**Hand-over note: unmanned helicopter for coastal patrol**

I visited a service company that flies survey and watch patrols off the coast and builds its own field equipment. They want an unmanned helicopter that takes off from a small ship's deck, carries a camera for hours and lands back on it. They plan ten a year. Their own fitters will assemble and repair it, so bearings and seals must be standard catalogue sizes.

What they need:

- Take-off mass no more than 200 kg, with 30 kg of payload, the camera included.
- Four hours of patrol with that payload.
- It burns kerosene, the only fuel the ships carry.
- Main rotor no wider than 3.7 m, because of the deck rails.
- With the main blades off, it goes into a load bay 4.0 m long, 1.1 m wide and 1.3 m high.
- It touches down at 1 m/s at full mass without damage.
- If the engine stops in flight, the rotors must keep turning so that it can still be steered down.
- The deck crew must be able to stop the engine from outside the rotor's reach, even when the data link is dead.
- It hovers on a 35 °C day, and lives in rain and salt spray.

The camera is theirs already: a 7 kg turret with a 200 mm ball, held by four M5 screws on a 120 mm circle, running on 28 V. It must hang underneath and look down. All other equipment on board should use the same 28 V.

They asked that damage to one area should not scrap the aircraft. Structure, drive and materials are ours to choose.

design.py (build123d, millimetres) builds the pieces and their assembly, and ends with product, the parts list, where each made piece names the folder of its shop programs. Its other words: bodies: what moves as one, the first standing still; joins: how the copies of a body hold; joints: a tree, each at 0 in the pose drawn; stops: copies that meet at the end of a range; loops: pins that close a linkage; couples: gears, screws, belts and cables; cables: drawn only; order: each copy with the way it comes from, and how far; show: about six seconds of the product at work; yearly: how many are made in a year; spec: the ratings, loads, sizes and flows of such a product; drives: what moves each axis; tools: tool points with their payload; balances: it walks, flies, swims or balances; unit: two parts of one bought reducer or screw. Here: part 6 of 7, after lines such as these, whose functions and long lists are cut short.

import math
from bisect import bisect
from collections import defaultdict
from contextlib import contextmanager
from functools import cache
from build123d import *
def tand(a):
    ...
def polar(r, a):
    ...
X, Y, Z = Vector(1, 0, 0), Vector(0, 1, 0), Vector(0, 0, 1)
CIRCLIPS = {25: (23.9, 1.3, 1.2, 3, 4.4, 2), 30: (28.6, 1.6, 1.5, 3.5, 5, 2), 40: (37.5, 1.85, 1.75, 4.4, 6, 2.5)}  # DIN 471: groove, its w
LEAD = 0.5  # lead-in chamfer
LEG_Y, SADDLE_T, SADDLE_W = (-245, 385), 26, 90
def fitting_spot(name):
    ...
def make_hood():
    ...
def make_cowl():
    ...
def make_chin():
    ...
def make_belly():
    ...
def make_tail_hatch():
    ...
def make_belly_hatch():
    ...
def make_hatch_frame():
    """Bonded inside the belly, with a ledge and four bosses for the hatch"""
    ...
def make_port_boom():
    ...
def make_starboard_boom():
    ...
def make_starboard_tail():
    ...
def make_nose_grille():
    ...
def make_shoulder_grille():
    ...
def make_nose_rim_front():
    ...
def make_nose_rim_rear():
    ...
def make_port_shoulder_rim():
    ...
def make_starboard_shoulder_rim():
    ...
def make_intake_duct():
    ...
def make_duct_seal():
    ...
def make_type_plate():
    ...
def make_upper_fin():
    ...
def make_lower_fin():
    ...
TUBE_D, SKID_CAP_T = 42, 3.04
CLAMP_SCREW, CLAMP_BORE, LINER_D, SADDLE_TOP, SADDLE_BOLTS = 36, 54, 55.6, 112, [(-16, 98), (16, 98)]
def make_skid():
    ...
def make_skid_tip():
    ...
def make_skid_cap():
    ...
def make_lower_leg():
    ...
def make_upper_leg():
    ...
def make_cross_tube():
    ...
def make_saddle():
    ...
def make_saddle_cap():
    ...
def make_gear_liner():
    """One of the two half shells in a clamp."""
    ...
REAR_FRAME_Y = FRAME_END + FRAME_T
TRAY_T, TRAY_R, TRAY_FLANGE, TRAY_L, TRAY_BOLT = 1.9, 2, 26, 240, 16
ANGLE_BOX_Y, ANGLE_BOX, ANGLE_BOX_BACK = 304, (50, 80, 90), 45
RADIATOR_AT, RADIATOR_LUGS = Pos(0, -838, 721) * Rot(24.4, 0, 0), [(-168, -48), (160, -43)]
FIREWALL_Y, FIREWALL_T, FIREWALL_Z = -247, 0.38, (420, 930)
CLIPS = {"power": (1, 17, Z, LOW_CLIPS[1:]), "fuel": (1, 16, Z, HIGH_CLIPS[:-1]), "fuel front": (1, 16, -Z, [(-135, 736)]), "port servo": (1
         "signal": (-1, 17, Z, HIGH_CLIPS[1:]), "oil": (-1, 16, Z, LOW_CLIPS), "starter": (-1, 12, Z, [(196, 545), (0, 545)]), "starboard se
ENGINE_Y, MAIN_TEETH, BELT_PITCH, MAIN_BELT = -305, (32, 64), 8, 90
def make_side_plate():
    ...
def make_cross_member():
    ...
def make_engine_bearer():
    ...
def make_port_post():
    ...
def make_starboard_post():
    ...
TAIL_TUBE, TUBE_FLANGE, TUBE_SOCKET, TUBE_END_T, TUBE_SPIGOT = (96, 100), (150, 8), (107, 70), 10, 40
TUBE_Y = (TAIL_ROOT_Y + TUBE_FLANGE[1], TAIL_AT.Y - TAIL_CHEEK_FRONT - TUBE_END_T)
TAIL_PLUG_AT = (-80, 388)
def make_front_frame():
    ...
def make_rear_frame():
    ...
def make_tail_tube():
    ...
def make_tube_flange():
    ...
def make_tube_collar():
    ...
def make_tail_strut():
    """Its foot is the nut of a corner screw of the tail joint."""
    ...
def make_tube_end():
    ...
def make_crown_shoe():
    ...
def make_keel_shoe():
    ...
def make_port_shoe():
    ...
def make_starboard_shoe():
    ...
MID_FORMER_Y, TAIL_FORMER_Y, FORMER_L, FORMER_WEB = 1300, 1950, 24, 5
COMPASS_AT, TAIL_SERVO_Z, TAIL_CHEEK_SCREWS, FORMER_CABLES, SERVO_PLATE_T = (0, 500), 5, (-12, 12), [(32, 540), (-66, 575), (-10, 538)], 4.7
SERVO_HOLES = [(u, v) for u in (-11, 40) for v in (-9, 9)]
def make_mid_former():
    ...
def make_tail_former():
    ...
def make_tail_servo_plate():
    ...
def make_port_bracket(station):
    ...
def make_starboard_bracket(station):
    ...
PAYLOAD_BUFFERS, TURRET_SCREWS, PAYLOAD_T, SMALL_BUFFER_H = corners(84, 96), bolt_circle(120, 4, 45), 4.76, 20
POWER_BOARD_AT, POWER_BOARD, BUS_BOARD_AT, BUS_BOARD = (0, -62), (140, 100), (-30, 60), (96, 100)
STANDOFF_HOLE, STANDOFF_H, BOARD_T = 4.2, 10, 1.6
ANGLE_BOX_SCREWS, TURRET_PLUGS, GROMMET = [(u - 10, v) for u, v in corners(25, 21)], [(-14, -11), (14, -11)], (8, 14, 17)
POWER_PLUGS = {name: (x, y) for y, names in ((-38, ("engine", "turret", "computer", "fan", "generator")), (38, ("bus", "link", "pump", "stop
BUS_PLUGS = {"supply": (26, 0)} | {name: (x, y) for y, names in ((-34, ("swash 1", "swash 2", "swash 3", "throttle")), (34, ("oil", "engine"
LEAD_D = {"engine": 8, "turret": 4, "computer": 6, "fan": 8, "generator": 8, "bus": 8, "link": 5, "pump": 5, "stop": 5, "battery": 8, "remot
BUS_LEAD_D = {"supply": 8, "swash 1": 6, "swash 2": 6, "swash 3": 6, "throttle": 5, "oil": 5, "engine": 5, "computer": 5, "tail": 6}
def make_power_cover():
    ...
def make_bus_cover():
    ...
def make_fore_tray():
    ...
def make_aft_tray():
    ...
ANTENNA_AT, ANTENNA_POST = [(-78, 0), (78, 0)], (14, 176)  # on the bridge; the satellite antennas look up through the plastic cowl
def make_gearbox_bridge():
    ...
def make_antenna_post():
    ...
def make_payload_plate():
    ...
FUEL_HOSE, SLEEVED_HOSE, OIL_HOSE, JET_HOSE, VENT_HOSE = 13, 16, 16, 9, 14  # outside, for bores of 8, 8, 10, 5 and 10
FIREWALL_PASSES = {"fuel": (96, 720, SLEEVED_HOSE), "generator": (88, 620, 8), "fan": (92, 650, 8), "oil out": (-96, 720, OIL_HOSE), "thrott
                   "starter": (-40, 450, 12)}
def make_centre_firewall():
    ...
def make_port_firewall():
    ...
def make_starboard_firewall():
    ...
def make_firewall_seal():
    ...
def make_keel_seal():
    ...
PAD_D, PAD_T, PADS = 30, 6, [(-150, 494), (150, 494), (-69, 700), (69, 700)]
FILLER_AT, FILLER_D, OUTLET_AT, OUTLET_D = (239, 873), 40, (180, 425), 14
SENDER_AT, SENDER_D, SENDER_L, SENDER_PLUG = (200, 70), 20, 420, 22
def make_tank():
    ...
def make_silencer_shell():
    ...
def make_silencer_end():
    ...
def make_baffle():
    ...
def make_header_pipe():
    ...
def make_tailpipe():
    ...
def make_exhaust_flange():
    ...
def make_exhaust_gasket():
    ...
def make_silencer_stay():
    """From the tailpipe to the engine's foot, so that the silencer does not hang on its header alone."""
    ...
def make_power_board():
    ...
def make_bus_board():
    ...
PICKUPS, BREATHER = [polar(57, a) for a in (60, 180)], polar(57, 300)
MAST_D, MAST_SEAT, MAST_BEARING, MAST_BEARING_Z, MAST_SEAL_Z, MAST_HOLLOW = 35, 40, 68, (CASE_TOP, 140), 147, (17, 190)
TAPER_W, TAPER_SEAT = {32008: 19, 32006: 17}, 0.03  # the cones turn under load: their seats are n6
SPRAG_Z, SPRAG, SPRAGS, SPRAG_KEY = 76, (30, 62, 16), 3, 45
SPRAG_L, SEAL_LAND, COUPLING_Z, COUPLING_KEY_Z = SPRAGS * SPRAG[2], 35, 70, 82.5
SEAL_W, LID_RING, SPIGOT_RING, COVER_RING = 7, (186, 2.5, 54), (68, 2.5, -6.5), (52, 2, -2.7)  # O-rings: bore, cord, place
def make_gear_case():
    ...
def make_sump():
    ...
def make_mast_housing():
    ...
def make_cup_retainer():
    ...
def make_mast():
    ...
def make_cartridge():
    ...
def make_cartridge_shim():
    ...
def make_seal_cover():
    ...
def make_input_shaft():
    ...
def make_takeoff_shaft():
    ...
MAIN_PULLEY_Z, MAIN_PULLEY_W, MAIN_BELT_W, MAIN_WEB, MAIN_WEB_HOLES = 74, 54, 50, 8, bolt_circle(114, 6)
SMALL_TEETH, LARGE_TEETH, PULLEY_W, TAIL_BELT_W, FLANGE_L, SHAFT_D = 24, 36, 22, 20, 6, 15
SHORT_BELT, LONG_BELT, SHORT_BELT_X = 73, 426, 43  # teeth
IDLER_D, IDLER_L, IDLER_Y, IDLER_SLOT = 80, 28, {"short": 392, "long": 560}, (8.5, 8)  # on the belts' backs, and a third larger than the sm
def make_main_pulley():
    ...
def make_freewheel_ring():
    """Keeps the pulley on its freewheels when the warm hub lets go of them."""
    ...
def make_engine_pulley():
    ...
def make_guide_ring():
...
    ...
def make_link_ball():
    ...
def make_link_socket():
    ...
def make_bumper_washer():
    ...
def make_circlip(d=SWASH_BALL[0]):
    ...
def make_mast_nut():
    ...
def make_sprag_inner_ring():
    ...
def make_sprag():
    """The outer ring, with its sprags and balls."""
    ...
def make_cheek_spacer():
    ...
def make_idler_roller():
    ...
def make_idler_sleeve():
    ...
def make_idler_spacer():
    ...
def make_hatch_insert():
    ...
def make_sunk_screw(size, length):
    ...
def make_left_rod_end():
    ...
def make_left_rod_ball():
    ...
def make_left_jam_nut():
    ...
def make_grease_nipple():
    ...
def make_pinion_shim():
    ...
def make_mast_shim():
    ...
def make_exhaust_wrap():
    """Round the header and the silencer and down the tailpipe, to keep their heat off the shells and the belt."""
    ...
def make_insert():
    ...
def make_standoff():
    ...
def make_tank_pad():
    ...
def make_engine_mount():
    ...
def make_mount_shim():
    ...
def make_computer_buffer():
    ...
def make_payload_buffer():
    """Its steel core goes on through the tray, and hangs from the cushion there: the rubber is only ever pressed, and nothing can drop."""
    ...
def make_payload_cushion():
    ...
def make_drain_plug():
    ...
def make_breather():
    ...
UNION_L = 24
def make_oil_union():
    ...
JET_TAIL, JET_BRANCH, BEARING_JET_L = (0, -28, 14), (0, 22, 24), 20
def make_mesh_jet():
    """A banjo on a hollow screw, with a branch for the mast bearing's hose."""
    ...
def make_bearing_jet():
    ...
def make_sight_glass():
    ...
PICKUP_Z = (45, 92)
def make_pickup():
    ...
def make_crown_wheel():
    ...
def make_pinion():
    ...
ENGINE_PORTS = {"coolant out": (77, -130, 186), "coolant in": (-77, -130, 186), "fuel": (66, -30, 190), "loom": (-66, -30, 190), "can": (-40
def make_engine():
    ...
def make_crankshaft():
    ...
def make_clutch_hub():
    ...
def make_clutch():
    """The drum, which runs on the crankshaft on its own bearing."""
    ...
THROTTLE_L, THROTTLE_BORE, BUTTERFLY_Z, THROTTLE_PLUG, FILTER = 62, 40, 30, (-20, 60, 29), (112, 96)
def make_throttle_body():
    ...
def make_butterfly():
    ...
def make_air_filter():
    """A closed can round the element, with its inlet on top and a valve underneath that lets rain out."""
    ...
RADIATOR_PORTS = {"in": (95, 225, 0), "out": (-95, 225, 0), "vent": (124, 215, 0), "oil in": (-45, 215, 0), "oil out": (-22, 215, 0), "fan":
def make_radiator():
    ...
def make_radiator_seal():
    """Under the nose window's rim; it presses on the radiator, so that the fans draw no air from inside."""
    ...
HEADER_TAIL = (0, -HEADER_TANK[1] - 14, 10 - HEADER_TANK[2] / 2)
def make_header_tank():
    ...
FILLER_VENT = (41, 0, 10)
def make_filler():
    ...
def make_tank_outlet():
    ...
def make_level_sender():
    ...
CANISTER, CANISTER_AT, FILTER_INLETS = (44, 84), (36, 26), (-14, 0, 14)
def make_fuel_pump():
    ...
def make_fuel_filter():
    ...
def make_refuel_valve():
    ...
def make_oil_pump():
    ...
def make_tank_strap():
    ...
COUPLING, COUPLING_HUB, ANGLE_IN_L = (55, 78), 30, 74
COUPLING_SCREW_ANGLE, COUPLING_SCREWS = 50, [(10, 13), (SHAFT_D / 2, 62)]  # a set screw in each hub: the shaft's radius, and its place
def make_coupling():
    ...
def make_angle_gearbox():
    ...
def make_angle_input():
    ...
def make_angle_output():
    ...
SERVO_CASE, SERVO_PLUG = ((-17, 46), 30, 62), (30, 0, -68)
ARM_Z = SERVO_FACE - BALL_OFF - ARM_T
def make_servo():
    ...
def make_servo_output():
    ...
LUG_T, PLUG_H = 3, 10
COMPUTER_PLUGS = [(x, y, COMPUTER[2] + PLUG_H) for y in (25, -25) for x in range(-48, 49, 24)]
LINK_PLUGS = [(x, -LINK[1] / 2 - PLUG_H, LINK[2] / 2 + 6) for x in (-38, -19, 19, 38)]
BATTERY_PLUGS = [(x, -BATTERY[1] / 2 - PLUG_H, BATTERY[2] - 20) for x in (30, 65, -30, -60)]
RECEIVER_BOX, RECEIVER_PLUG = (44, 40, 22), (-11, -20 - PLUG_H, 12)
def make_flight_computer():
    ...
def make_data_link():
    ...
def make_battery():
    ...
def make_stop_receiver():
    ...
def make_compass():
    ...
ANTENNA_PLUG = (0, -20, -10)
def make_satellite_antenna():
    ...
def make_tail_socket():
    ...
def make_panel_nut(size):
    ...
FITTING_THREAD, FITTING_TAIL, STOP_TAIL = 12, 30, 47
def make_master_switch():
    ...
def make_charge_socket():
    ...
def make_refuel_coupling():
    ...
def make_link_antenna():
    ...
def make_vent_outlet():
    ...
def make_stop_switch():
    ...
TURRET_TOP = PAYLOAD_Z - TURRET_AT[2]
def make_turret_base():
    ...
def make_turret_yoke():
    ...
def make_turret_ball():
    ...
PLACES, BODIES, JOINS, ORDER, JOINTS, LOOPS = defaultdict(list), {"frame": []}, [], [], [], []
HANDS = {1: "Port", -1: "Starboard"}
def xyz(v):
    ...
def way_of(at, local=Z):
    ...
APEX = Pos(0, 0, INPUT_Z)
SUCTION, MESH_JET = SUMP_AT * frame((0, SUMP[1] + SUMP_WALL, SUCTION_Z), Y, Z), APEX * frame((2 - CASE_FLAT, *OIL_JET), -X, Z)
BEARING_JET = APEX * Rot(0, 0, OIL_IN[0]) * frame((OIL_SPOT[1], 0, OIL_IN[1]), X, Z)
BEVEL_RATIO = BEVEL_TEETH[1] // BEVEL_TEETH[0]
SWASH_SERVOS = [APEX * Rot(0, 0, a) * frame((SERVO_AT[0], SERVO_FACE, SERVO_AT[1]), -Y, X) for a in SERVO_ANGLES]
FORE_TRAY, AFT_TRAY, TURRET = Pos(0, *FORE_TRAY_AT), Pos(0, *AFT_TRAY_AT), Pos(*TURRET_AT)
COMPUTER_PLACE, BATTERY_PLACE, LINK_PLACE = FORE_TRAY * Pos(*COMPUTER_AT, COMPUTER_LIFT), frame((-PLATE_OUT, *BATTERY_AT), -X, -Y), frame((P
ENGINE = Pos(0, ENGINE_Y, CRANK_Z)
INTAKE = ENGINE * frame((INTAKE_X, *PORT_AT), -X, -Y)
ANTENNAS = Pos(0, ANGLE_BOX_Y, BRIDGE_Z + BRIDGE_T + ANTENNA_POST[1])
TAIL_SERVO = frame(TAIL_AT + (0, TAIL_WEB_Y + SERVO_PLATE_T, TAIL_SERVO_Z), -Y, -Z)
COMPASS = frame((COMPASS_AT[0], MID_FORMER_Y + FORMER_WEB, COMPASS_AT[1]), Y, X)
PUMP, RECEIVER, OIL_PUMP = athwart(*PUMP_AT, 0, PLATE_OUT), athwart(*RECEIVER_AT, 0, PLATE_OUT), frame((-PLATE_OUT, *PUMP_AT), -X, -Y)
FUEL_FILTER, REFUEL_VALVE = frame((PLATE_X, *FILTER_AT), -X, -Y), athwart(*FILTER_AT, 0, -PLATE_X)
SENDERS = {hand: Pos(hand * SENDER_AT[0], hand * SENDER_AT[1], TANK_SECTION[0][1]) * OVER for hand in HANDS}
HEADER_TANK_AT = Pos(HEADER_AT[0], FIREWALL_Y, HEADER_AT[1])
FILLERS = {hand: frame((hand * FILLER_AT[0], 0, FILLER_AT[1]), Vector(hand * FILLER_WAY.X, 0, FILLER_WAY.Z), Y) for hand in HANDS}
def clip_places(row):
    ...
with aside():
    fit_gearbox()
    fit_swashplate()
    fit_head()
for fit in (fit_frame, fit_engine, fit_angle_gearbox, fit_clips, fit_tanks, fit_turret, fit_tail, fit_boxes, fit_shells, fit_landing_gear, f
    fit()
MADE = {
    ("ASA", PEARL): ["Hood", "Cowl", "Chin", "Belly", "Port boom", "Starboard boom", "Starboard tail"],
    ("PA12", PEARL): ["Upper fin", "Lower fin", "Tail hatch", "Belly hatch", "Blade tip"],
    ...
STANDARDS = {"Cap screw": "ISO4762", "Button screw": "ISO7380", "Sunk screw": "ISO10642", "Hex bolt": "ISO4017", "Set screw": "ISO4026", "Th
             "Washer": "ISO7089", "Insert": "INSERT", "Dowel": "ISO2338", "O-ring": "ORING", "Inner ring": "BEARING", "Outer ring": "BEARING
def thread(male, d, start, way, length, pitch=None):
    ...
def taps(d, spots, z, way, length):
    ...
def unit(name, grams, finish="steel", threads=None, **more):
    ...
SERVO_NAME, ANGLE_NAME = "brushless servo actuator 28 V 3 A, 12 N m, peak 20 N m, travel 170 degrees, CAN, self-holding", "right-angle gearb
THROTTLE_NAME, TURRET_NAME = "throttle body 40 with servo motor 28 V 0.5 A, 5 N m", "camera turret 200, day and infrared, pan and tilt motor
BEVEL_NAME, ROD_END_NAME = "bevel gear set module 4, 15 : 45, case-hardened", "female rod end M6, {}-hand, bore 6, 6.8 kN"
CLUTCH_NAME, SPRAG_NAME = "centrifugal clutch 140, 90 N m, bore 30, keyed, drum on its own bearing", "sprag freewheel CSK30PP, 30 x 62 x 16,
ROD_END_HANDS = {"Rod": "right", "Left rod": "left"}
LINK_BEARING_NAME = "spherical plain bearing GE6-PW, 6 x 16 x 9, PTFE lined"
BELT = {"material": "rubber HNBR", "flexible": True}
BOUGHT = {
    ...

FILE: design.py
    "Tank outlet": unit("push-in tank outlet 14 for hose 8, NBR sealed", 15, "brass"),
    "Level sender": unit(f"capacitive fuel level sender {SENDER_L}, push-in from below, NBR sealed, 28 V 20 mA, 0 to 5 V", 95, "aluminium"),
    "Refuel valve": unit("solenoid fuel valve, hose 8, closed without current, 28 V 0.4 A", 240, "aluminium"),
    "Stop receiver": unit("flight-termination receiver, UHF, coded, with whip antenna and a contact that opens on command, 1 NC, 28 V 3 A, draws 50 mA", 90, "black anodised aluminium"),
    "Tank strap": unit("worm-drive band clip 25 x 0.8, stainless steel, cut to length", 165, "stainless steel", flexible=True),
    "Tank pad": {"bought": f"FOOT {PAD_D}x{PAD_T}"},
    "Fuel pump": unit("fuel pump 28 V 2 A, 3 bar, with regulator and a shut-off valve that closes without current", 480),
    "Oil pump": unit("gear oil pump 28 V 2 A, 3 l/min, with temperature and pressure sensors, CAN", 450),
    "Fuel filter": unit("fuel filter 10 micron, hose 8, with a manifold for two tanks and the refuelling line", 130, "aluminium"),
    "Crown wheel": unit(BEVEL_NAME, 2680, material="case-hardening steel 16MnCr5"),
    "Pinion": unit(BEVEL_NAME, 480, material="case-hardening steel 16MnCr5"),
    "Drain plug": unit("magnetic screw plug DIN908 M12x1.5 with captive seal", 12, threads=[thread(True, 12, (0, 0, 0), -Z, 8, 1.5)]),
    "Oil union": unit("hose union M12x1.5 for hose 10, with its seal", 22, "brass", [thread(True, 12, (0, 0, 0), -Z, 8, 1.5)]),
    "Mesh jet": unit("banjo union M12x1.5 for hose 10, with a jet of 2.5, a branch for hose 5 and its seals", 48, "brass", [thread(True, 12, (0, 0, 0), -Z, 10, 1.5)]),
    "Bearing jet": unit("hose union M8x1 for hose 5, with a jet of 1.2 and its seal", 9, "brass", [thread(True, 8, (0, 0, 0), -Z, 5.5, 1)]),
    "Sight glass": unit("oil sight glass M16x1.5, with its seal", 12, "aluminium", [thread(True, 16, (0, 0, 0), -Z, 9, 1.5)]),
    "Breather": unit("breather plug M12x1.5", 25, "brass", [thread(True, 12, (0, 0, 0), -Z, 9, 1.5)]),
    "Pickup": unit("inductive speed pickup M12x1, 28 V 10 mA", 30, "stainless steel", [thread(True, 12, (0, 0, PICKUP_Z[0]), Z, PICKUP_Z[1] - PICKUP_Z[0] - 8, 1)]),
    "Sprag clutch": unit(SPRAG_NAME, 170),
    "Sprag inner ring": unit(SPRAG_NAME, 70),
    "Low key": {"bought": f"parallel key DIN6885-3 A 8 x 5 x {SPRAG_KEY}, steel C45", "finish": "steel"},
    "Coupling": unit("elastomer jaw coupling 55 x 78, bores 20 and 15, keyed, 60 N m", 340, "aluminium",
                     [thread(False, 6, (*polar(r, COUPLING_SCREW_ANGLE), z), Vector(*polar(1, COUPLING_SCREW_ANGLE)), COUPLING[0] / 2 - r) for r, z in COUPLING_SCREWS]),
    "Angle gearbox": unit(ANGLE_NAME, 1100, "cast aluminium", taps(6, ANGLE_BOX_SCREWS, ANGLE_BOX[2] / 2, -Z, 12)),
    "Angle input": unit(ANGLE_NAME, 130),
    "Angle output": unit(ANGLE_NAME, 110, threads=taps(6, [(0, 0)], CROSS_END - LEAD, -Z, 12)),
    "Main belt": unit(f"timing belt HTD {MAIN_BELT * BELT_PITCH}-8M-{MAIN_BELT_W}, carbon cord", 190, "black rubber", **BELT),
    "Short belt": unit(f"timing belt HTD {SHORT_BELT * BELT_PITCH}-8M-{TAIL_BELT_W}", 65, "black rubber", **BELT),
    "Long belt": unit(f"timing belt HTD {LONG_BELT * BELT_PITCH}-8M-{TAIL_BELT_W}", 360, "black rubber", **BELT),
    "Idler sleeve": unit(f"belt idler {IDLER_D} x 24 on ball bearings, bore 8", 30),
    "Idler roller": unit(f"belt idler {IDLER_D} x 24 on ball bearings, bore 8", 130, "aluminium"),
    "Cheek spacer": unit("aluminium spacer 6.4 x 14 x 34", 11, "aluminium"),
    "Tail tube": unit(f"roll-wrapped carbon fibre tube {TAIL_TUBE[1]} x {TAIL_TUBE[0]}, cut to {TUBE_Y[1] - TUBE_Y[0]:.0f}", 1300, "black plastic", material="carbon fibre epoxy"),
    "Idler spacer": unit("steel spacer 8.4 x 16 x 3", 3),
    "Swash ball": unit("spherical plain bearing GEH40, 40 x 68 x 40, PTFE lined", 360),
    "Swash socket": unit("spherical plain bearing GEH40, 40 x 68 x 40, PTFE lined", 180),
    "Inner ring 61816": unit("thin section ball bearing 61816-2RS, 80 x 100 x 10", 60),
    "Outer ring 61816": unit("thin section ball bearing 61816-2RS, 80 x 100 x 10", 90),
    **{name: unit("shaft circlip DIN 471 {0} x {3}, groove {1} x {2}".format(d, *CIRCLIPS[d]), grams, "blackened spring steel", material="spring steel") for name, d, grams in (("Circlip", 40, 6), ("Circlip 30", 30, 3.3), ("Circlip 25", 25, 1.9))},
    **{f"{ring} ring 2205": unit("self-aligning ball bearing 2205-2RS, 25 x 52 x 18", grams, "ground steel") for ring, grams in (("Inner", 55), ("Outer", 105))},
    **{f"{kind} end": unit(ROD_END_NAME.format(hand), 19.6, threads=taps(6, [(0, 0)], -ROD_END_L, Z, ROD_END_THREAD)) for kind, hand in ROD_END_HANDS.items()},
    **{f"{kind} ball": unit(ROD_END_NAME.format(hand), 5.4) for kind, hand in ROD_END_HANDS.items()},
    "Left jam nut": unit("thin nut M6, left-hand", 1.5, "zinc steel", taps(6, [(0, 0)], 0, Z, THIN_NUT[6][1])),
    "Ball spacer": unit("steel spacer 6.1 x 8.5 x 3", 0.6),
    **{name: unit("flanged composite bush {0:.0f} x {1} x {2}, flange {3}, bore {0:g} when pressed in".format(*sizes), grams) for name, sizes, grams in (("Teeter bush", TEETER_BUSH, 20), ("Tail bush", TAIL_BUSH, 1.7))},
    "Link ball": unit(LINK_BEARING_NAME, 5.4),
    "Link socket": unit(LINK_BEARING_NAME, 4),
    "Bumper washer": unit("washer DIN 440 R, 6.6 x 22 x 2", 5.4, "zinc steel"),
    "Gear liner": unit(f"rubber half liner for a tube clamp, tube {TUBE_D}, {LINER_D} x {SADDLE_T}, 70 Shore A", 16, "black rubber", material="rubber EPDM"),
    "Servo": unit(SERVO_NAME, 330, "black anodised aluminium", taps(4, SERVO_HOLES, 0, -Z, 9)),
    "Servo output": unit(SERVO_NAME, 20, threads=taps(4, [(0, 0)], ARM_Z + ARM_T - 0.3, -Z, 10.7)),
    "Flight computer": unit("dual-redundant flight computer: two lanes, each with its own supply, inertial unit, barometer and satellite receiver, 28 V 2 x 14 W", 1000, "black anodised aluminium"),
    "Data link": unit("data link radio, S band, 28 V 40 W", 480, "black anodised aluminium"),
    "Battery": unit("LiFePO4 starter battery 25.6 V 12 Ah with protection board, remote on-off input, charging inlet and two fused outlets, 50 A and 150 A", 3000, "dark grey plastic"),
    "Satellite antenna": unit("active satellite antenna 56, L1 and L2, stud M6", 70, "white plastic", [thread(True, 6, (0, 0, 0), -Z, 10)]),
    "Compass": unit("three-axis compass, CAN, 28 V 20 mA", 30, "black plastic", taps(4, [(s * 15, 0) for s in HANDS], 0, Z, 9)),
    **{name: unit(what, grams, finish, [thread(True, size, (0, 0, 0), -Z, FITTING_THREAD, 1)]) for name, what, size, grams, finish in (
        ("Stop switch", "emergency stop 22 mm, mushroom 30, twist release, 1 NC, 28 V 3 A", 22, 40, "red plastic"), ("Tail socket", "circular bulkhead connector M16, 8 poles, keyed, with plug", 16, 45, "nickel"),
        ("Master switch", "key switch 22 mm, 1 NO, 28 V 3 A", 22, 45, "black plastic"), ("Charge socket", "circular bulkhead socket M16, 2 poles, 28 V 15 A, with cap", 16, 25, "nickel"),
        ("Refuel coupling", "dry-break bulkhead coupling M22 for hose 8, with cap", 22, 40, "aluminium"), ("Link antenna", "stub antenna 70, S band, bulkhead mount M16", 16, 30, "black plastic"),
        ("Vent outlet", "bulkhead tank vent M16 for hose 10, with flame trap", 16, 15, "aluminium"))},
    **{f"Panel nut M{size}": unit(f"panel nut M{size} x 1", 3, "nickel", [thread(False, size, (0, 0, 0), Z, 2.5, 1)]) for size in (16, 22)},
    "Turret base": unit(TURRET_NAME, 1600, "light grey paint", taps(5, TURRET_SCREWS, TURRET_TOP, -Z, 12)),
    "Turret yoke": unit(TURRET_NAME, 1900, "light grey paint"),
    "Turret ball": unit(TURRET_NAME, 3500, "light grey paint"),
    **{f"{ring} {code}": unit(f"taper roller bearing {code}, {bore} x {outside} x {TAPER_W[code]}", grams, "ground steel")
       for (code, (bore, outside, *_)), masses in zip(TAPER_BEARINGS.items(), ((181, 89), (114, 56))) for ring, grams in zip(("Cone", "Cup"), masses)},
    **{f"{ring} {code}": unit("cylindrical roller thrust bearing {}, {} x {} x {}".format(code, *sizes), grams, "ground steel")
       for (code, sizes), masses in zip(THRUST_BEARINGS.items(), ((44, 34, 45), (8.5, 5.5, 9))) for ring, grams in zip(("Housing washer", "Roller cage", "Shaft washer"), masses)},
    **{f"Shaft seal {bore}x{outside}": unit(f"rotary shaft seal {bore} x {outside} x {SEAL_W}, type A, FKM", 15, "black rubber") for bore, outside in ((SEAL_LAND, 47), (MAST_D, 52))},
    **{f"Large washer M{size}": {"bought": "large washer M{}, {} x {} x {}, hardened".format(size, *sizes), "finish": "zinc steel"} for size, sizes in LARGE_WASHER.items()},
    **{f"Key {wide}x{long}": {"bought": f"parallel key DIN6885 A {wide} x {KEY_HEIGHT[wide]} x {long}, steel C45", "finish": "steel"} for wide, long in ((5, 20), (6, 16), (6, 28), (8, 25), (8, SPRAG_KEY), (10, 32))},
}
PIECES = {name: {"folder": name.lower().replace(" ", "_"), "material": material, "finish": finish} for (material, finish), names in MADE.items() for name in names}
PIECES |= {name: BOUGHT.get(name) or {"bought": "{} {}".format(STANDARDS[name.rsplit(" ", 1)[0]], name.split()[-1])} for name in PLACES if name not in PIECES}


# ---------------------------------------------------------------- cables and hoses
def cable(d, *points, finish="black rubber"):
    """Straight runs between the points, with each corner rounded."""
    spots = [Vector(p) for p in points]
    runs = [q - p for p, q in zip(spots, spots[1:])]
    through = [(spots[0], runs[0])]
    for k, (corner, before, after) in enumerate(zip(spots[1:], runs, runs[1:])):
        room = min(before.length * (0.95 if k == 0 else 0.49), after.length * (0.95 if k == len(runs) - 2 else 0.49))
        back = min(max(4 * d * tand(before.get_angle(after) / 2), 2 * d), room)
        through += [(corner - before.normalized() * back, before), (corner + after.normalized() * back, after)]
    return {"d": d, "finish": finish, "through": [["frame", xyz(p), xyz(way.normalized())] for p, way in [*through, (spots[-1], runs[-1])]]}


def lead(at, point, length, way=Z):
    """A plug or hose tail, and the straight run that leaves it."""
    start = (at * Pos(*point)).position
    return [start, start + way_of(at, way) * length]


def power(name, rise):
    return lead(AFT_TRAY * Pos(*POWER_BOARD_AT), (*POWER_PLUGS[name], STANDOFF_H - TRAY_T + BOARD_T), rise)


def bus(name, rise):
    return lead(AFT_TRAY * Pos(*BUS_BOARD_AT), (*BUS_PLUGS[name], STANDOFF_H - TRAY_T + BOARD_T), rise)


def computer(k, rise):
    return lead(COMPUTER_PLACE, COMPUTER_PLUGS[k], rise)


def radio(k, drop):
    return lead(LINK_PLACE, LINK_PLUGS[k], drop, -Y)


def engine(name, length):
    return lead(ENGINE, ENGINE_PORTS[name], length, -Y if "coolant" in name else Y)


def radiator(name, length):
    return lead(RADIATOR_AT, RADIATOR_PORTS[name], length, Y)


def battery(k, drop):
    return lead(BATTERY_PLACE, BATTERY_PLUGS[k], drop, -Y)


def sender(hand, drop):
    return lead(SENDERS[hand], (0, 0, SENDER_PLUG), drop)


def pickup(k, rise):
    return lead(APEX, (*PICKUPS[k], PICKUP_Z[1]), rise)


def turret(k, rise):
    return lead(TURRET, (*TURRET_PLUGS[k], TURRET_TOP + PLUG_H), rise)


def antenna(k, drop):
    return lead(ANTENNAS * Pos(*ANTENNA_AT[k]), ANTENNA_PLUG, drop, -Z)


def skin(name, length):
    return lead(fitting_spot(name).location, (0, 0, -STOP_TAIL if name == "stop" else -FITTING_TAIL), length, -Z)


def hose_tail(at, side, length):
    return lead(at, (side * CANISTER[1] / 2, *CANISTER_AT), length, X * side)


def pump_plug(at, length):
    return lead(at, (0, CANISTER_AT[0] + CANISTER[0] / 2 + 10, CANISTER_AT[1]), length, Y)


def inlet(k, drop):
    return lead(FUEL_FILTER, (FILTER_INLETS[k], CANISTER_AT[0] - CANISTER[0] / 2 - 10, CANISTER_AT[1]), drop, -Y)


def outlet(hand, drop):
    return lead(Pos(hand * OUTLET_AT[0], 0, OUTLET_AT[1]), (0, 0, -14), drop, -Z)


def tail_socket(way, length, beside=0):
    return lead(Pos(TAIL_PLUG_AT[0], REAR_FRAME_Y, TAIL_PLUG_AT[1]), (beside, 22 if way > 0 else -30, 0), length, Y * way)


def firewall(name, aft, fore):
    """Forward through its grommet."""
    x, z, _ = FIREWALL_PASSES[name]
    return [(x, FIREWALL_Y + aft, z), (x, FIREWALL_Y - fore, z)]


def former_hole(k, fore, aft):
    (x, z), y = FORMER_CABLES[k], (MID_FORMER_Y, MID_FORMER_Y, TAIL_FORMER_Y)[k]
    return [(x, y - fore, z), (x, y + aft, z)]


def clipped(row, before, after, seat=(0, 0), count=None):
    """Forward through a row of clips, or up through a single one. seat: its place in their bore, inboard and away from the screws."""
    _, bore, way, _ = CLIPS[row]
    spots, heading = [(at * Pos(clip_centre(bore) + (seat[1], 0, seat[0]))).position for at in clip_places(row)[:count]], Z if way == Y else -Y
    return [spots[0] - heading * before, spots[-1] + heading * after]


def to(end):
    return end[::-1]


RED, FUEL, SLEEVED, OIL = "red rubber", "yellow rubber", "orange rubber", "dark grey rubber"
CABLES = [
    # Supply
    cable(LEAD_D["generator"], *power("generator", 47), *clipped("power", 23, 15, (-2, -4)), *firewall("generator", 16, 23), *to(engine("generator", 21)), finish=RED),
    cable(LEAD_D["battery"], *power("battery", 57), *to(battery(2, 22)), finish=RED),
    cable(12, *battery(1, 28), (-100, 307, 580), *clipped("starter", 22, 72), (-90, -123, 504), *firewall("starter", 48, 29), *to(engine("starter", 30)), finish=RED),
    cable(5, *battery(3, 10), (-36, 443, 543), (10, 439, 541), *to(skin("master", 11))),
    cable(6, *battery(0, 11), (-79, 390, 569), (-10, 399, 549), *to(skin("charge", 13))),
    cable(LEAD_D["stop"], *power("stop", 48), (95, 400, 540), *to(skin("stop", 10))),
    cable(LEAD_D["remote"], *power("remote", 80), (117, 429, 522), (135, 449, 438), *to(lead(RECEIVER, RECEIVER_PLUG, 15, -Y))),
    # Feeds
    cable(LEAD_D["engine"], *power("engine", 50), *clipped("signal", 26, 11, (0, -4.5)), *firewall("loom", 15, 17), (-85, -281, 659), (-74, -300, 707), *to(engine("loom", 20))),
    cable(LEAD_D["pump"], *power("pump", 61), *to(pump_plug(PUMP, 26))),
    cable(LEAD_D["fan"], *power("fan", 49), *clipped("power", 29, 19, (-2, 4)), *firewall("fan", 54, 31), (77, -479, 721), (67, -540, 755), *to(radiator("fan", 19))),
    cable(LEAD_D["computer"], *power("computer", 48), (-25, 267, 604), *to(computer(1, 20))),

    cable(LEAD_D["turret"], *power("turret", 52), (-45, 222, 599), *to(turret(0, 79))),
    cable(LEAD_D["link"], *power("link", 49), *to(radio(0, 46))),
    cable(LEAD_D["bus"], *power("bus", 67), *to(bus("supply", 68)), finish=RED),
    cable(4, *computer(5, 15), *to(pump_plug(REFUEL_VALVE, 13))),
    # Actuators and CAN; the tail servo's cable passes the compass 100 mm off
    cable(BUS_LEAD_D["swash 1"], *bus("swash 1", 98), *clipped("signal", 29, 10, (-3.1, 4.3), 1), *clipped("starboard servo", 44, 11, (0, -2)), (-111, 119, 786), *to(lead(SWASH_SERVOS[0], SERVO_PLUG, 20, -Z))),
    cable(BUS_LEAD_D["swash 2"], *bus("swash 2", 43), *clipped("signal", 25, 35, (3.1, 4.3), 3), (-77, -99, 704), *to(lead(SWASH_SERVOS[1], SERVO_PLUG, 39, -Z))),
    cable(BUS_LEAD_D["swash 3"], *bus("swash 3", 51), (32, 400, 562), *clipped("power", 13, 12, (5, 0), 1), (88, 215, 651), *clipped("port servo", 20, 16, (0, -2)), *to(lead(SWASH_SERVOS[2], SERVO_PLUG, 11, -Z))),
    cable(BUS_LEAD_D["throttle"], *bus("throttle", 41), (-43, 406, 557), *clipped("signal", 20, 8, (-5.8, -1.3)), *firewall("throttle", 8, 38), (-87, -378, 692), *to(lead(INTAKE, THROTTLE_PLUG, 11, -X))),
    cable(BUS_LEAD_D["oil"], *bus("oil", 74), *to(pump_plug(OIL_PUMP, 22))),
    cable(BUS_LEAD_D["engine"], *bus("engine", 43), (-56, 416, 582), *clipped("signal", 11, 8, (5.8, -1.3)), *firewall("can", 8, 19), *to(engine("can", 24))),
    cable(BUS_LEAD_D["computer"], *bus("computer", 51), (-16, 381, 573), *to(computer(0, 20))),
    cable(BUS_LEAD_D["tail"], *bus("tail", 53), (-22, 574, 510), (-35, 581, 450), *to(tail_socket(-1, 32))),
    cable(4, *tail_socket(1, 346, 4), *former_hole(0, 325, 45), *to(lead(COMPASS, (0, 0, 14), 40))),
    cable(6, *tail_socket(1, 300, -3), *former_hole(1, 200, 120), (-38, 1640, 548), *former_hole(2, 150, 55), (0, 2213, 548), *to(lead(TAIL_SERVO, SERVO_PLUG, 22, -Z))),
    # Sensors, video and antennas
    cable(4, *pickup(0, 23), (70, 94, 789), *to(clipped("port servo", 9, 12, (0, 3))), *to(computer(9, 9))),
    cable(4, *pickup(1, 19), (-104, 64, 793), *to(clipped("starboard servo", 9, 28, (0, 3))), *to(computer(6, 28))),
    cable(4, *sender(1, 19), (107, 52, 415), (67, 43, 535), *to(computer(8, 23))),
    cable(4, *sender(-1, 28), (-46, 14, 483), *to(computer(7, 25))),
    cable(4, *computer(4, 9), (81, 305, 613), (128, 397, 654), *to(radio(1, 10))),
    cable(4, *turret(1, 80), (56, 218, 597), (82, 277, 612), (124, 390, 644), *to(radio(2, 10))),
    cable(4, *antenna(0, 9), *to(clipped("starboard antenna", 9, 9)), *to(computer(2, 8))),
    cable(4, *antenna(1, 9), *to(clipped("port antenna", 9, 9)), *to(computer(3, 9))),
    cable(5, *radio(3, 11), (117, 492, 579), (75, 493, 435), *to(skin("link", 11))),
    # Coolant, and gearbox oil; the oil hoses in the engine bay have a fireproof cover
    cable(25, *radiator("in", 70), *to(engine("coolant out", 55))),
    cable(25, *radiator("out", 70), *to(engine("coolant in", 55))),
    cable(8, *radiator("vent", 44), *to(lead(HEADER_TANK_AT, HEADER_TAIL, 285, -Y))),
    cable(OIL_HOSE, *lead(SUCTION, (0, 0, UNION_L), 43), (-129, 240, 569), *to(hose_tail(OIL_PUMP, 1, 39)), finish=OIL),
    cable(OIL_HOSE, *hose_tail(OIL_PUMP, -1, 69), (-97, 489, 616), *clipped("oil", 15, 24), *firewall("oil in", 24, 39), (-105, -427, 741), (-71, -512, 796), *to(radiator("oil in", 38)), finish=OIL),
    cable(OIL_HOSE, *lead(MESH_JET, JET_TAIL, 31, -Y), *firewall("oil out", 78, 40), (-58, -487, 796), *to(radiator("oil out", 38)), finish=OIL),
    cable(JET_HOSE, *lead(MESH_JET, JET_BRANCH, 133, Y), (-94, 98, 729), (-98, 58, 822), *to(lead(BEARING_JET, (0, 0, BEARING_JET_L), 21)), finish=OIL),
    # Fuel; the pressure hose has a fireproof cover
    cable(FUEL_HOSE, *outlet(1, 55), *to(inlet(0, 141)), finish=FUEL),
    cable(FUEL_HOSE, *outlet(-1, 37), (-117, -7, 357), *to(inlet(1, 37)), finish=FUEL),
    cable(FUEL_HOSE, *skin("refuel", 31), (78, 192, 575), (49, 165, 576), *to(hose_tail(REFUEL_VALVE, 1, 31)), finish=FUEL),
    cable(FUEL_HOSE, *hose_tail(REFUEL_VALVE, -1, 58), (-2, -115, 464), *to(inlet(2, 58)), finish=FUEL),
    cable(VENT_HOSE, *lead(FILLERS[1], FILLER_VENT, 194, X), (211, 294, 759), *to(skin("port vent", 36)), finish=FUEL),
    cable(VENT_HOSE, *lead(FILLERS[-1], FILLER_VENT, 192, X), (-216, 293, 773), *to(skin("starboard vent", 33)), finish=FUEL),
    cable(FUEL_HOSE, *hose_tail(FUEL_FILTER, -1, 38), (97, 188, 579), (120, 227, 568), *to(hose_tail(PUMP, -1, 33)), finish=FUEL),
    cable(SLEEVED_HOSE, *hose_tail(PUMP, 1, 45), (102, 484, 597), *clipped("fuel", 40, 52), *clipped("fuel front", 48, 52), *firewall("fuel", 21, 27), *to(engine("fuel", 29)), finish=SLEEVED),
]


def copies(name, piece):
    return [at * piece for at in PLACES[name]]


if __name__ == "__main__":
    assembly = Compound(children=[
        *copies("Hood", make_hood()),  # Hood
        *copies("Cowl", make_cowl()),  # Cowl
        *copies("Chin", make_chin()),  # Chin
        *copies("Belly", make_belly()),  # Belly
        *copies("Port boom", make_port_boom()),  # Port boom
        *copies("Starboard boom", make_starboard_boom()),  # Starboard boom
        *copies("Starboard tail", make_starboard_tail()),  # Starboard tail
        *copies("Upper fin", make_upper_fin()),  # Upper fin
        *copies("Lower fin", make_lower_fin()),  # Lower fin
        *copies("Tail hatch", make_tail_hatch()),  # Tail hatch
        *copies("Belly hatch", make_belly_hatch()),  # Belly hatch
        *copies("Blade tip", make_blade_tip()),  # Blade tip
        *copies("Blade cuff", make_blade_cuff()),  # Blade cuff
        *copies("Root pocket", make_root_pocket()),  # Root pocket
        *copies("Blade pocket", make_blade_pocket()),  # Blade pocket
        *copies("Tail pocket", make_tail_pocket()),  # Tail pocket
        *copies("Nose rim front", make_nose_rim_front()),  # Nose rim front
        *copies("Nose rim rear", make_nose_rim_rear()),  # Nose rim rear
        *copies("Port shoulder rim", make_port_shoulder_rim()),  # Port shoulder rim
        *copies("Starboard shoulder rim", make_starboard_shoulder_rim()),  # Starboard shoulder rim
        *copies("Intake duct", make_intake_duct()),  # Intake duct
        *copies("Type plate", make_type_plate()),  # Type plate
        *copies("Crown shoe", make_crown_shoe()),  # Crown shoe
        *copies("Keel shoe", make_keel_shoe()),  # Keel shoe
        *copies("Port shoe", make_port_shoe()),  # Port shoe
        *copies("Starboard shoe", make_starboard_shoe()),  # Starboard shoe
        *copies("Mid former", make_mid_former()),  # Mid former
        *copies("Tail former", make_tail_former()),  # Tail former
        *copies("Hatch frame", make_hatch_frame()),  # Hatch frame
        *copies("Power cover", make_power_cover()),  # Power cover
        *copies("Bus cover", make_bus_cover()),  # Bus cover
        *copies("Port bracket 1", make_port_bracket(0)),  # Port bracket 1
        *copies("Port bracket 2", make_port_bracket(1)),  # Port bracket 2
        *copies("Port bracket 3", make_port_bracket(2)),  # Port bracket 3
        *copies("Port bracket 4", make_port_bracket(3)),  # Port bracket 4
        *copies("Port bracket 5", make_port_bracket(4)),  # Port bracket 5
        *copies("Starboard bracket 1", make_starboard_bracket(0)),  # Starboard bracket 1
        *copies("Starboard bracket 2", make_starboard_bracket(1)),  # Starboard bracket 2
        *copies("Starboard bracket 3", make_starboard_bracket(2)),  # Starboard bracket 3
        *copies("Starboard bracket 4", make_starboard_bracket(3)),  # Starboard bracket 4
        *copies("Starboard bracket 5", make_starboard_bracket(4)),  # Starboard bracket 5
        *copies("Nose grille", make_nose_grille()),  # Nose grille
        *copies("Shoulder grille", make_shoulder_grille()),  # Shoulder grille
        *copies("Fore tray", make_fore_tray()),  # Fore tray
        *copies("Aft tray", make_aft_tray()),  # Aft tray
        *copies("Bulkhead", make_bulkhead()),  # Bulkhead
        *copies("Skid", make_skid()),  # Skid
        *copies("Skid tip", make_skid_tip()),  # Skid tip
        *copies("Skid cap", make_skid_cap()),  # Skid cap
        *copies("Lower leg", make_lower_leg()),  # Lower leg
        *copies("Upper leg", make_upper_leg()),  # Upper leg
        *copies("Cross tube", make_cross_tube()),  # Cross tube
        *copies("Saddle", make_saddle()),  # Saddle
        *copies("Saddle cap", make_saddle_cap()),  # Saddle cap
        *copies("Side plate", make_side_plate()),  # Side plate
        *copies("Cross member", make_cross_member()),  # Cross member
        *copies("Engine bearer", make_engine_bearer()),  # Engine bearer
        *copies("Port post", make_port_post()),  # Port post
        *copies("Starboard post", make_starboard_post()),  # Starboard post
        *copies("Front frame", make_front_frame()),  # Front frame
        *copies("Rear frame", make_rear_frame()),  # Rear frame
        *copies("Payload plate", make_payload_plate()),  # Payload plate
        *copies("Gear case", make_gear_case()),  # Gear case
        *copies("Mast housing", make_mast_housing()),  # Mast housing
        *copies("Cup retainer", make_cup_retainer()),  # Cup retainer
        *copies("Cartridge", make_cartridge()),  # Cartridge
        *copies("Seal cover", make_seal_cover()),  # Seal cover
        *copies("Guide ring", make_guide_ring()),  # Guide ring
        *copies("Freewheel ring", make_freewheel_ring()),  # Freewheel ring
        *copies("Pulley flange", make_pulley_flange()),  # Pulley flange
        *copies("Port cheek", make_port_cheek()),  # Port cheek
        *copies("Starboard cheek", make_starboard_cheek()),  # Starboard cheek
        *copies("Port tail cheek", make_port_tail_cheek()),  # Port tail cheek
        *copies("Starboard tail cheek", make_starboard_tail_cheek()),  # Starboard tail cheek
        *copies("Inner retainer", make_inner_retainer()),  # Inner retainer
        *copies("Outer retainer", make_outer_retainer()),  # Outer retainer
        *copies("Slider retainer", make_slider_retainer()),  # Slider retainer
        *copies("Servo bracket", make_servo_bracket()),  # Servo bracket
        *copies("Stay post", make_stay_post()),  # Stay post
        *copies("Stop sleeve", make_stop_sleeve()),  # Stop sleeve
        *copies("Gearbox bridge", make_gearbox_bridge()),  # Gearbox bridge
        *copies("Antenna post", make_antenna_post()),  # Antenna post
        *copies("Large flange", make_large_flange()),  # Large flange
        *copies("Tube flange", make_tube_flange()),  # Tube flange
        *copies("Tube collar", make_tube_collar()),  # Tube collar
        *copies("Tube end", make_tube_end()),  # Tube end
        *copies("Tail strut", make_tail_strut()),  # Tail strut
        *copies("Tail servo plate", make_tail_servo_plate()),  # Tail servo plate
        *copies("Sump", make_sump()),  # Sump
        *copies("Belt stay", make_belt_stay()),  # Belt stay
        *copies("Main pulley", make_main_pulley()),  # Main pulley
        *copies("Engine pulley", make_engine_pulley()),  # Engine pulley
        *copies("Small pulley", make_small_pulley()),  # Small pulley
        *copies("Large pulley", make_large_pulley()),  # Large pulley
        *copies("Guide sleeve", make_guide_sleeve()),  # Guide sleeve
        *copies("Fixed ring", make_fixed_ring()),  # Fixed ring
        *copies("Turning ring", make_turning_ring()),  # Turning ring
        *copies("Servo arm", make_servo_arm()),  # Servo arm
        *copies("Scissor arm", make_scissor_arm()),  # Scissor arm
        *copies("Driver collar", make_driver_collar()),  # Driver collar
        *copies("Hub", make_hub()),  # Hub
        *copies("Grip cap", make_grip_cap()),  # Grip cap
        *copies("Grip", make_grip()),  # Grip
        *copies("Horn", make_horn()),  # Horn
        *copies("Tail cap", make_tail_cap()),  # Tail cap
        *copies("Tail grip", make_tail_grip()),  # Tail grip
        *copies("Slider ring", make_slider_ring()),  # Slider ring
        *copies("Pitch plate", make_pitch_plate()),  # Pitch plate
        *copies("Tail link", make_tail_link()),  # Tail link
        *copies("Blade spar", make_blade_spar()),  # Blade spar
        *copies("Tail blade", make_tail_blade()),  # Tail blade
        *copies("Mast", make_mast()),  # Mast
        *copies("Input shaft", make_input_shaft()),  # Input shaft
        *copies("Takeoff shaft", make_takeoff_shaft()),  # Takeoff shaft
        *copies("Cross shaft", make_cross_shaft()),  # Cross shaft
        *copies("Tail shaft", make_tail_shaft()),  # Tail shaft
        *copies("Spindle", make_spindle()),  # Spindle
        *copies("Blade strap", make_blade_strap()),  # Blade strap
        *copies("Tail hub", make_tail_hub()),  # Tail hub
        *copies("Crank washer", make_crank_washer()),  # Crank washer
        *copies("Pulley journal", make_pulley_journal()),  # Pulley journal
        *copies("Spindle nut", make_spindle_nut()),  # Spindle nut
        *copies("Tail spindle nut", make_tail_spindle_nut()),  # Tail spindle nut
        *copies("Knuckle", make_knuckle()),  # Knuckle
        *copies("Pitch rod", make_pitch_rod()),  # Pitch rod
        *copies("Port firewall", make_port_firewall()),  # Port firewall
        *copies("Starboard firewall", make_starboard_firewall()),  # Starboard firewall
        *copies("Centre firewall", make_centre_firewall()),  # Centre firewall
        *copies("Silencer shell", make_silencer_shell()),  # Silencer shell
        *copies("Silencer end", make_silencer_end()),  # Silencer end
        *copies("Baffle", make_baffle()),  # Baffle
        *copies("Header pipe", make_header_pipe()),  # Header pipe
        *copies("Tailpipe", make_tailpipe()),  # Tailpipe
        *copies("Exhaust flange", make_exhaust_flange()),  # Exhaust flange
        *copies("Silencer stay", make_silencer_stay()),  # Silencer stay
        *copies("Cartridge shim", make_cartridge_shim()),  # Cartridge shim
        *copies("Slider sleeve", make_slider_sleeve()),  # Slider sleeve
        *copies("Tank", make_tank()),  # Tank
        *copies("Teeter stop", make_teeter_stop()),  # Teeter stop
        *copies("Tail bumper", make_tail_bumper()),  # Tail bumper
        *copies("Radiator seal", make_radiator_seal()),  # Radiator seal
        *copies("Duct seal", make_duct_seal()),  # Duct seal
        *copies("Power board", make_power_board()),  # Power board
        *copies("Bus board", make_bus_board()),  # Bus board
        *copies("Air filter", make_air_filter()),  # Air filter
        *copies("Angle gearbox", make_angle_gearbox()),  # Angle gearbox
        *copies("Angle input", make_angle_input()),  # Angle input
        *copies("Angle output", make_angle_output()),  # Angle output
        *copies("Ball spacer", make_ball_spacer()),  # Ball spacer
        *copies("Battery", make_battery()),  # Battery
        *copies("Bearing jet", make_bearing_jet()),  # Bearing jet
        *copies("Breather", make_breather()),  # Breather
        *copies("Bumper washer", make_bumper_washer()),  # Bumper washer
        *copies("Butterfly", make_butterfly()),  # Butterfly
        *copies("Button screw M3x8", make_button_screw(3, 8)),  # Button screw M3x8
        *copies("Button screw M4x10", make_button_screw(4, 10)),  # Button screw M4x10
        *copies("Button screw M4x12", make_button_screw(4, 12)),  # Button screw M4x12
        *copies("Button screw M4x16", make_button_screw(4, 16)),  # Button screw M4x16
        *copies("Button screw M4x6", make_button_screw(4, 6)),  # Button screw M4x6
        *copies("Button screw M5x10", make_button_screw(5, 10)),  # Button screw M5x10
        *copies("Button screw M5x12", make_button_screw(5, 12)),  # Button screw M5x12
        *copies("Button screw M5x16", make_button_screw(5, 16)),  # Button screw M5x16
        *copies("Button screw M5x6", make_button_screw(5, 6)),  # Button screw M5x6
        *copies("Button screw M5x8", make_button_screw(5, 8)),  # Button screw M5x8
        *copies("Button screw M6x10", make_button_screw(6, 10)),  # Button screw M6x10
        *copies("Button screw M6x16", make_button_screw(6, 16)),  # Button screw M6x16
        *copies("Button screw M8x16", make_button_screw(8, 16)),  # Button screw M8x16
        *copies("Button screw M8x25", make_button_screw(8, 25)),  # Button screw M8x25
        *copies("Cap screw M10x20", make_cap_screw(10, 20)),  # Cap screw M10x20
        *copies("Cap screw M10x25", make_cap_screw(10, 25)),  # Cap screw M10x25
        *copies("Cap screw M3x8", make_cap_screw(3, 8)),  # Cap screw M3x8
        *copies("Cap screw M4x10", make_cap_screw(4, 10)),  # Cap screw M4x10
        *copies("Cap screw M4x16", make_cap_screw(4, 16)),  # Cap screw M4x16
        *copies("Cap screw M5x10", make_cap_screw(5, 10)),  # Cap screw M5x10
        *copies("Cap screw M5x12", make_cap_screw(5, 12)),  # Cap screw M5x12
        *copies("Cap screw M5x16", make_cap_screw(5, 16)),  # Cap screw M5x16
        *copies("Cap screw M5x20", make_cap_screw(5, 20)),  # Cap screw M5x20
        *copies("Cap screw M5x30", make_cap_screw(5, 30)),  # Cap screw M5x30
        *copies("Cap screw M5x75", make_cap_screw(5, 75)),  # Cap screw M5x75
        *copies("Cap screw M5x8", make_cap_screw(5, 8)),  # Cap screw M5x8
        *copies("Cap screw M6x10", make_cap_screw(6, 10)),  # Cap screw M6x10
        *copies("Cap screw M6x12", make_cap_screw(6, 12)),  # Cap screw M6x12
        *copies("Cap screw M6x20", make_cap_screw(6, 20)),  # Cap screw M6x20
        *copies("Cap screw M6x25", make_cap_screw(6, 25)),  # Cap screw M6x25
        *copies("Cap screw M6x30", make_cap_screw(6, 30)),  # Cap screw M6x30
        *copies("Cap screw M6x40", make_cap_screw(6, 40)),  # Cap screw M6x40
        *copies("Cap screw M6x65", make_cap_screw(6, 65)),  # Cap screw M6x65
        *copies("Cap screw M8x16", make_cap_screw(8, 16)),  # Cap screw M8x16
        *copies("Cap screw M8x20", make_cap_screw(8, 20)),  # Cap screw M8x20
        *copies("Cap screw M8x25", make_cap_screw(8, 25)),  # Cap screw M8x25
        *copies("Cap screw M8x35", make_cap_screw(8, 35)),  # Cap screw M8x35
        *copies("Cap screw M8x50", make_cap_screw(8, 50)),  # Cap screw M8x50
        *copies("Cap screw M8x70", make_cap_screw(8, 70)),  # Cap screw M8x70
        *copies("Charge socket", make_charge_socket()),  # Charge socket
        *copies("Cheek spacer", make_cheek_spacer()),  # Cheek spacer
        *copies("Circlip", make_circlip()),  # Circlip
        *copies("Circlip 25", make_circlip(25)),  # Circlip 25
        *copies("Circlip 30", make_circlip(30)),  # Circlip 30
        *copies("Clinch nut M5", make_clinch_nut(5)),  # Clinch nut M5
        *copies("Clinch nut M6", make_clinch_nut(6)),  # Clinch nut M6
        *copies("Clutch", make_clutch()),  # Clutch
        *copies("Clutch hub", make_clutch_hub()),  # Clutch hub
        *copies("Compass", make_compass()),  # Compass
        *copies("Computer buffer", make_computer_buffer()),  # Computer buffer
        *copies("Cone 32006", make_cone(32006)),  # Cone 32006
        *copies("Cone 32008", make_cone(32008)),  # Cone 32008
        *copies("Coupling", make_coupling()),  # Coupling
        *copies("Cover grommet 4", make_cover_grommet(4)),  # Cover grommet 4
        *copies("Cover grommet 5", make_cover_grommet(5)),  # Cover grommet 5
        *copies("Cover grommet 6", make_cover_grommet(6)),  # Cover grommet 6
        *copies("Cover grommet 8", make_cover_grommet(8)),  # Cover grommet 8
        *copies("Crankshaft", make_crankshaft()),  # Crankshaft
        *copies("Crown wheel", make_crown_wheel()),  # Crown wheel
        *copies("Cup 32006", make_cup(32006)),  # Cup 32006
        *copies("Cup 32008", make_cup(32008)),  # Cup 32008
        *copies("Data link", make_data_link()),  # Data link
        *copies("Dowel 12x60", make_dowel(12, 60)),  # Dowel 12x60
        *copies("Dowel 2.5x16", make_dowel(2.5, 16)),  # Dowel 2.5x16
        *copies("Dowel 20x75", make_dowel(20, 75)),  # Dowel 20x75
        *copies("Dowel 4x20", make_dowel(4, 20)),  # Dowel 4x20
        *copies("Dowel 4x40", make_dowel(4, 40)),  # Dowel 4x40
        *copies("Dowel 5x20", make_dowel(5, 20)),  # Dowel 5x20
        *copies("Dowel 6x20", make_dowel(6, 20)),  # Dowel 6x20
        *copies("Dowel 6x28", make_dowel(6, 28)),  # Dowel 6x28
        *copies("Dowel 6x45", make_dowel(6, 45)),  # Dowel 6x45
        *copies("Dowel 6x80", make_dowel(6, 80)),  # Dowel 6x80
        *copies("Dowel 8x20", make_dowel(8, 20)),  # Dowel 8x20
        *copies("Drain plug", make_drain_plug()),  # Drain plug
        *copies("Engine", make_engine()),  # Engine
        *copies("Engine mount", make_engine_mount()),  # Engine mount
        *copies("Exhaust gasket", make_exhaust_gasket()),  # Exhaust gasket
        *copies("Exhaust wrap", make_exhaust_wrap()),  # Exhaust wrap
        *copies("Filler", make_filler()),  # Filler
        *copies("Fire grommet 12", make_fire_grommet(12)),  # Fire grommet 12
        *copies("Fire grommet 16", make_fire_grommet(16)),  # Fire grommet 16
        *copies("Fire grommet 5", make_fire_grommet(5)),  # Fire grommet 5
        *copies("Fire grommet 8", make_fire_grommet(8)),  # Fire grommet 8
        *copies("Firewall seal", make_firewall_seal()),  # Firewall seal
        *copies("Fitted bolt M10x50", make_fitted_bolt(10, 50)),  # Fitted bolt M10x50
        *copies("Fitted bolt M5x28", make_fitted_bolt(5, 28)),  # Fitted bolt M5x28
        *copies("Fitted bolt M8x32", make_fitted_bolt(8, 32)),  # Fitted bolt M8x32
        *copies("Flight computer", make_flight_computer()),  # Flight computer
        *copies("Fuel filter", make_fuel_filter()),  # Fuel filter
        *copies("Fuel pump", make_fuel_pump()),  # Fuel pump
        *copies("Gear liner", make_gear_liner()),  # Gear liner
        *copies("Grease nipple", make_grease_nipple()),  # Grease nipple
        *copies("Grommet", make_grommet()),  # Grommet
        *copies("Hatch insert", make_hatch_insert()),  # Hatch insert
        *copies("Header tank", make_header_tank()),  # Header tank
        *copies("Hex bolt M8x20", make_hex_bolt(8, 20)),  # Hex bolt M8x20
        *copies("Hex bolt M8x60", make_hex_bolt(8, 60)),  # Hex bolt M8x60
        *copies("Housing washer 81101", make_housing_washer(81101)),  # Housing washer 81101
        *copies("Housing washer 81206", make_housing_washer(81206)),  # Housing washer 81206
        *copies("Idler roller", make_idler_roller()),  # Idler roller
        *copies("Idler sleeve", make_idler_sleeve()),  # Idler sleeve
        *copies("Idler spacer", make_idler_spacer()),  # Idler spacer
        *copies("Inner ring 2205", make_inner_ring(2205)),  # Inner ring 2205
        *copies("Inner ring 6002", make_inner_ring(6002)),  # Inner ring 6002
        *copies("Inner ring 61816", make_inner_ring(61816)),  # Inner ring 61816
        *copies("Inner ring 6801", make_inner_ring(6801)),  # Inner ring 6801
        *copies("Inner ring 6804", make_inner_ring(6804)),  # Inner ring 6804
        *copies("Inner ring 688", make_inner_ring(688)),  # Inner ring 688
        *copies("Inner ring NKI25", make_inner_ring("NKI25")),  # Inner ring NKI25
        *copies("Inner ring NKI35", make_inner_ring("NKI35")),  # Inner ring NKI35
        *copies("Insert M5x8", make_insert()),  # Insert M5x8
        *copies("Keel seal", make_keel_seal()),  # Keel seal
        *copies("Key 10x32", make_key(10, 32)),  # Key 10x32
        *copies("Key 5x20", make_key(5, 20)),  # Key 5x20
        *copies("Key 6x16", make_key(6, 16)),  # Key 6x16
        *copies("Key 6x28", make_key(6, 28)),  # Key 6x28
        *copies("Key 8x25", make_key(8, 25)),  # Key 8x25
        *copies("Key 8x45", make_key(8, 45)),  # Key 8x45
        *copies("Large washer M10", make_large_washer(10)),  # Large washer M10
        *copies("Large washer M4", make_large_washer(4)),  # Large washer M4
        *copies("Large washer M6", make_large_washer(6)),  # Large washer M6
        *copies("Left jam nut", make_left_jam_nut()),  # Left jam nut
        *copies("Left rod ball", make_left_rod_ball()),  # Left rod ball
        *copies("Left rod end", make_left_rod_end()),  # Left rod end
        *copies("Level sender", make_level_sender()),  # Level sender
        *copies("Link antenna", make_link_antenna()),  # Link antenna
        *copies("Link ball", make_link_ball()),  # Link ball
        *copies("Link socket", make_link_socket()),  # Link socket
        *copies("Lock nut M10", make_lock_nut(10)),  # Lock nut M10
        *copies("Lock nut M4", make_lock_nut(4)),  # Lock nut M4
        *copies("Lock nut M5", make_lock_nut(5)),  # Lock nut M5
        *copies("Lock nut M6", make_lock_nut(6)),  # Lock nut M6
        *copies("Lock nut M8", make_lock_nut(8)),  # Lock nut M8
        *copies("Long belt", make_long_belt()),  # Long belt
        *copies("Low key", make_low_key()),  # Low key
        *copies("Main belt", make_main_belt()),  # Main belt
        *copies("Mast nut", make_mast_nut()),  # Mast nut
        *copies("Mast shim", make_mast_shim()),  # Mast shim
        *copies("Master switch", make_master_switch()),  # Master switch
        *copies("Mesh jet", make_mesh_jet()),  # Mesh jet
        *copies("Mount shim", make_mount_shim()),  # Mount shim
        *copies("O-ring 186x2.5", make_o_ring(186, 2.5)),  # O-ring 186x2.5
        *copies("O-ring 52x2", make_o_ring(52, 2)),  # O-ring 52x2
        *copies("O-ring 68x2.5", make_o_ring(68, 2.5)),  # O-ring 68x2.5
        *copies("Oil pump", make_oil_pump()),  # Oil pump
        *copies("Oil union", make_oil_union()),  # Oil union
        *copies("Outer ring 2205", make_outer_ring(2205)),  # Outer ring 2205
        *copies("Outer ring 6002", make_outer_ring(6002)),  # Outer ring 6002
        *copies("Outer ring 61816", make_outer_ring(61816)),  # Outer ring 61816
        *copies("Outer ring 6801", make_outer_ring(6801)),  # Outer ring 6801
        *copies("Outer ring 6804", make_outer_ring(6804)),  # Outer ring 6804
        *copies("Outer ring 688", make_outer_ring(688)),  # Outer ring 688
        *copies("Outer ring NKI25", make_outer_ring("NKI25")),  # Outer ring NKI25
        *copies("Outer ring NKI35", make_outer_ring("NKI35")),  # Outer ring NKI35
        *copies("P-clip 4", make_p_clip(4)),  # P-clip 4
        *copies("P-clip 10", make_p_clip(10)),  # P-clip 10
        *copies("P-clip 12", make_p_clip(12)),  # P-clip 12
        *copies("P-clip 16", make_p_clip(16)),  # P-clip 16
        *copies("P-clip 17", make_p_clip(17)),  # P-clip 17
        *copies("Panel nut M16", make_panel_nut(16)),  # Panel nut M16
        *copies("Panel nut M22", make_panel_nut(22)),  # Panel nut M22
        *copies("Payload buffer", make_payload_buffer()),  # Payload buffer
        *copies("Payload cushion", make_payload_cushion()),  # Payload cushion
        *copies("Pickup", make_pickup()),  # Pickup
        *copies("Pinion", make_pinion()),  # Pinion
        *copies("Pinion shim", make_pinion_shim()),  # Pinion shim
        *copies("Radiator", make_radiator()),  # Radiator
        *copies("Refuel coupling", make_refuel_coupling()),  # Refuel coupling
        *copies("Refuel valve", make_refuel_valve()),  # Refuel valve
        *copies("Rod ball", make_rod_ball()),  # Rod ball
        *copies("Rod end", make_rod_end()),  # Rod end
        *copies("Roller cage 81101", make_roller_cage(81101)),  # Roller cage 81101
        *copies("Roller cage 81206", make_roller_cage(81206)),  # Roller cage 81206
        *copies("Satellite antenna", make_satellite_antenna()),  # Satellite antenna
        *copies("Servo", make_servo()),  # Servo
        *copies("Servo output", make_servo_output()),  # Servo output
        *copies("Set screw M6x16", make_set_screw(6, 16)),  # Set screw M6x16
        *copies("Set screw M6x30", make_set_screw(6, 30)),  # Set screw M6x30
        *copies("Shaft seal 35x47", make_shaft_seal(35, 47)),  # Shaft seal 35x47
        *copies("Shaft seal 35x52", make_shaft_seal(35, 52)),  # Shaft seal 35x52
        *copies("Shaft washer 81101", make_shaft_washer(81101)),  # Shaft washer 81101
        *copies("Shaft washer 81206", make_shaft_washer(81206)),  # Shaft washer 81206
        *copies("Short belt", make_short_belt()),  # Short belt
        *copies("Sight glass", make_sight_glass()),  # Sight glass
        *copies("Sprag clutch", make_sprag()),  # Sprag clutch
        *copies("Sprag inner ring", make_sprag_inner_ring()),  # Sprag inner ring
        *copies("Standoff M3x10", make_standoff()),  # Standoff M3x10
        *copies("Stop receiver", make_stop_receiver()),  # Stop receiver
        *copies("Stop switch", make_stop_switch()),  # Stop switch
        *copies("Sunk screw M4x10", make_sunk_screw(4, 10)),  # Sunk screw M4x10
        *copies("Swash ball", make_swash_ball()),  # Swash ball
        *copies("Swash socket", make_swash_socket()),  # Swash socket
        *copies("Tail bush", make_tail_bush()),  # Tail bush
        *copies("Tail socket", make_tail_socket()),  # Tail socket
        *copies("Tail tube", make_tail_tube()),  # Tail tube
        *copies("Tank outlet", make_tank_outlet()),  # Tank outlet
        *copies("Tank pad", make_tank_pad()),  # Tank pad
        *copies("Tank strap", make_tank_strap()),  # Tank strap
        *copies("Teeter bush", make_teeter_bush()),  # Teeter bush
        *copies("Thin nut M12x1", make_thin_nut(12)),  # Thin nut M12x1
        *copies("Thin nut M6", make_thin_nut(6)),  # Thin nut M6
        *copies("Thin nut M8", make_thin_nut(8)),  # Thin nut M8
        *copies("Threaded rod M6x37", make_threaded_rod(6, 37)),  # Threaded rod M6x37
        *copies("Threaded rod M6x47", make_threaded_rod(6, 47)),  # Threaded rod M6x47
        *copies("Throttle body", make_throttle_body()),  # Throttle body
        *copies("Turret ball", make_turret_ball()),  # Turret ball
        *copies("Turret base", make_turret_base()),  # Turret base
        *copies("Turret yoke", make_turret_yoke()),  # Turret yoke
        *copies("Vent outlet", make_vent_outlet()),  # Vent outlet
        *copies("Washer M10", make_washer(10)),  # Washer M10
        *copies("Washer M5", make_washer(5)),  # Washer M5
        *copies("Washer M6", make_washer(6)),  # Washer M6
        *copies("Washer M8", make_washer(8)),  # Washer M8
    ])

product = {
    "name": "Unmanned helicopter",
    "yearly": 10,
    "pieces": PIECES,
    "bodies": BODIES,
    "joins": JOINS,
    "joints": JOINTS,
    "loops": LOOPS,

    "stops": [*[{"joint": "teeter", "at": at, "between": ["Hub-1", "Teeter stop-1"]} for at in (0, -2 * TEETER)],
              *[{"joint": "tail teeter", "at": at, "between": ["Tail hub-1", "Tail bumper-1"]} for at in (-TAIL_TEETER, TAIL_TEETER)]],
    "couples": [
        {"follows": "input", "drive": "rotor", "ratio": BEVEL_RATIO, "between": ["Pinion-1", "Crown wheel-1"]},
        {"follows": "take-off", "drive": "rotor", "ratio": BEVEL_RATIO, "between": ["Pinion-2", "Crown wheel-1"]},
        {"follows": "crank", "drive": "input", "between": ["Engine pulley-1", "Main pulley-1"], "belt": "Main belt-1"},
        {"follows": "angle output", "drive": "take-off", "ratio": 1, "between": ["Angle output-1", "Angle input-1"], "unit": True},
        {"follows": "cross shaft", "drive": "angle output", "between": ["Small pulley-2", "Small pulley-1"], "belt": "Short belt-1"},
        {"follows": "tail shaft", "drive": "cross shaft", "between": ["Small pulley-3", "Large pulley-1"], "belt": "Long belt-1"},
        {"follows": "long idler", "drive": "cross shaft", "between": ["Idler roller-1", "Large pulley-1"], "belt": "Long belt-1", "crossed": True},
        {"follows": "short idler", "drive": "cross shaft", "between": ["Idler roller-2", "Small pulley-2"], "belt": "Short belt-1", "crossed": True},
    ],
    "drives": [
        {"joint": "rotor", "by": ["Engine-1", "Crankshaft-1"], "rated": 350, "peak": 370, "speed": 6300},  # 62 N m through 6 : 1; 1050 rpm
        *[{"joint": name, "by": [f"Servo-{k}", f"Servo output-{k}"], "rated": 12, "peak": 20, "speed": 200} for k, name in enumerate(("swash servo 1", "swash servo 2", "swash servo 3", "tail servo"), 1)],
        {"joint": "throttle", "by": ["Throttle body-1", "Butterfly-1"], "rated": 5, "peak": 5, "speed": 200},
        {"joint": "turret pan", "by": ["Turret base-1", "Turret yoke-1"], "rated": 2, "peak": 4, "speed": 60},
        {"joint": "turret tilt", "by": ["Turret yoke-1", "Turret ball-1"], "rated": 2, "peak": 4, "speed": 60},
    ],
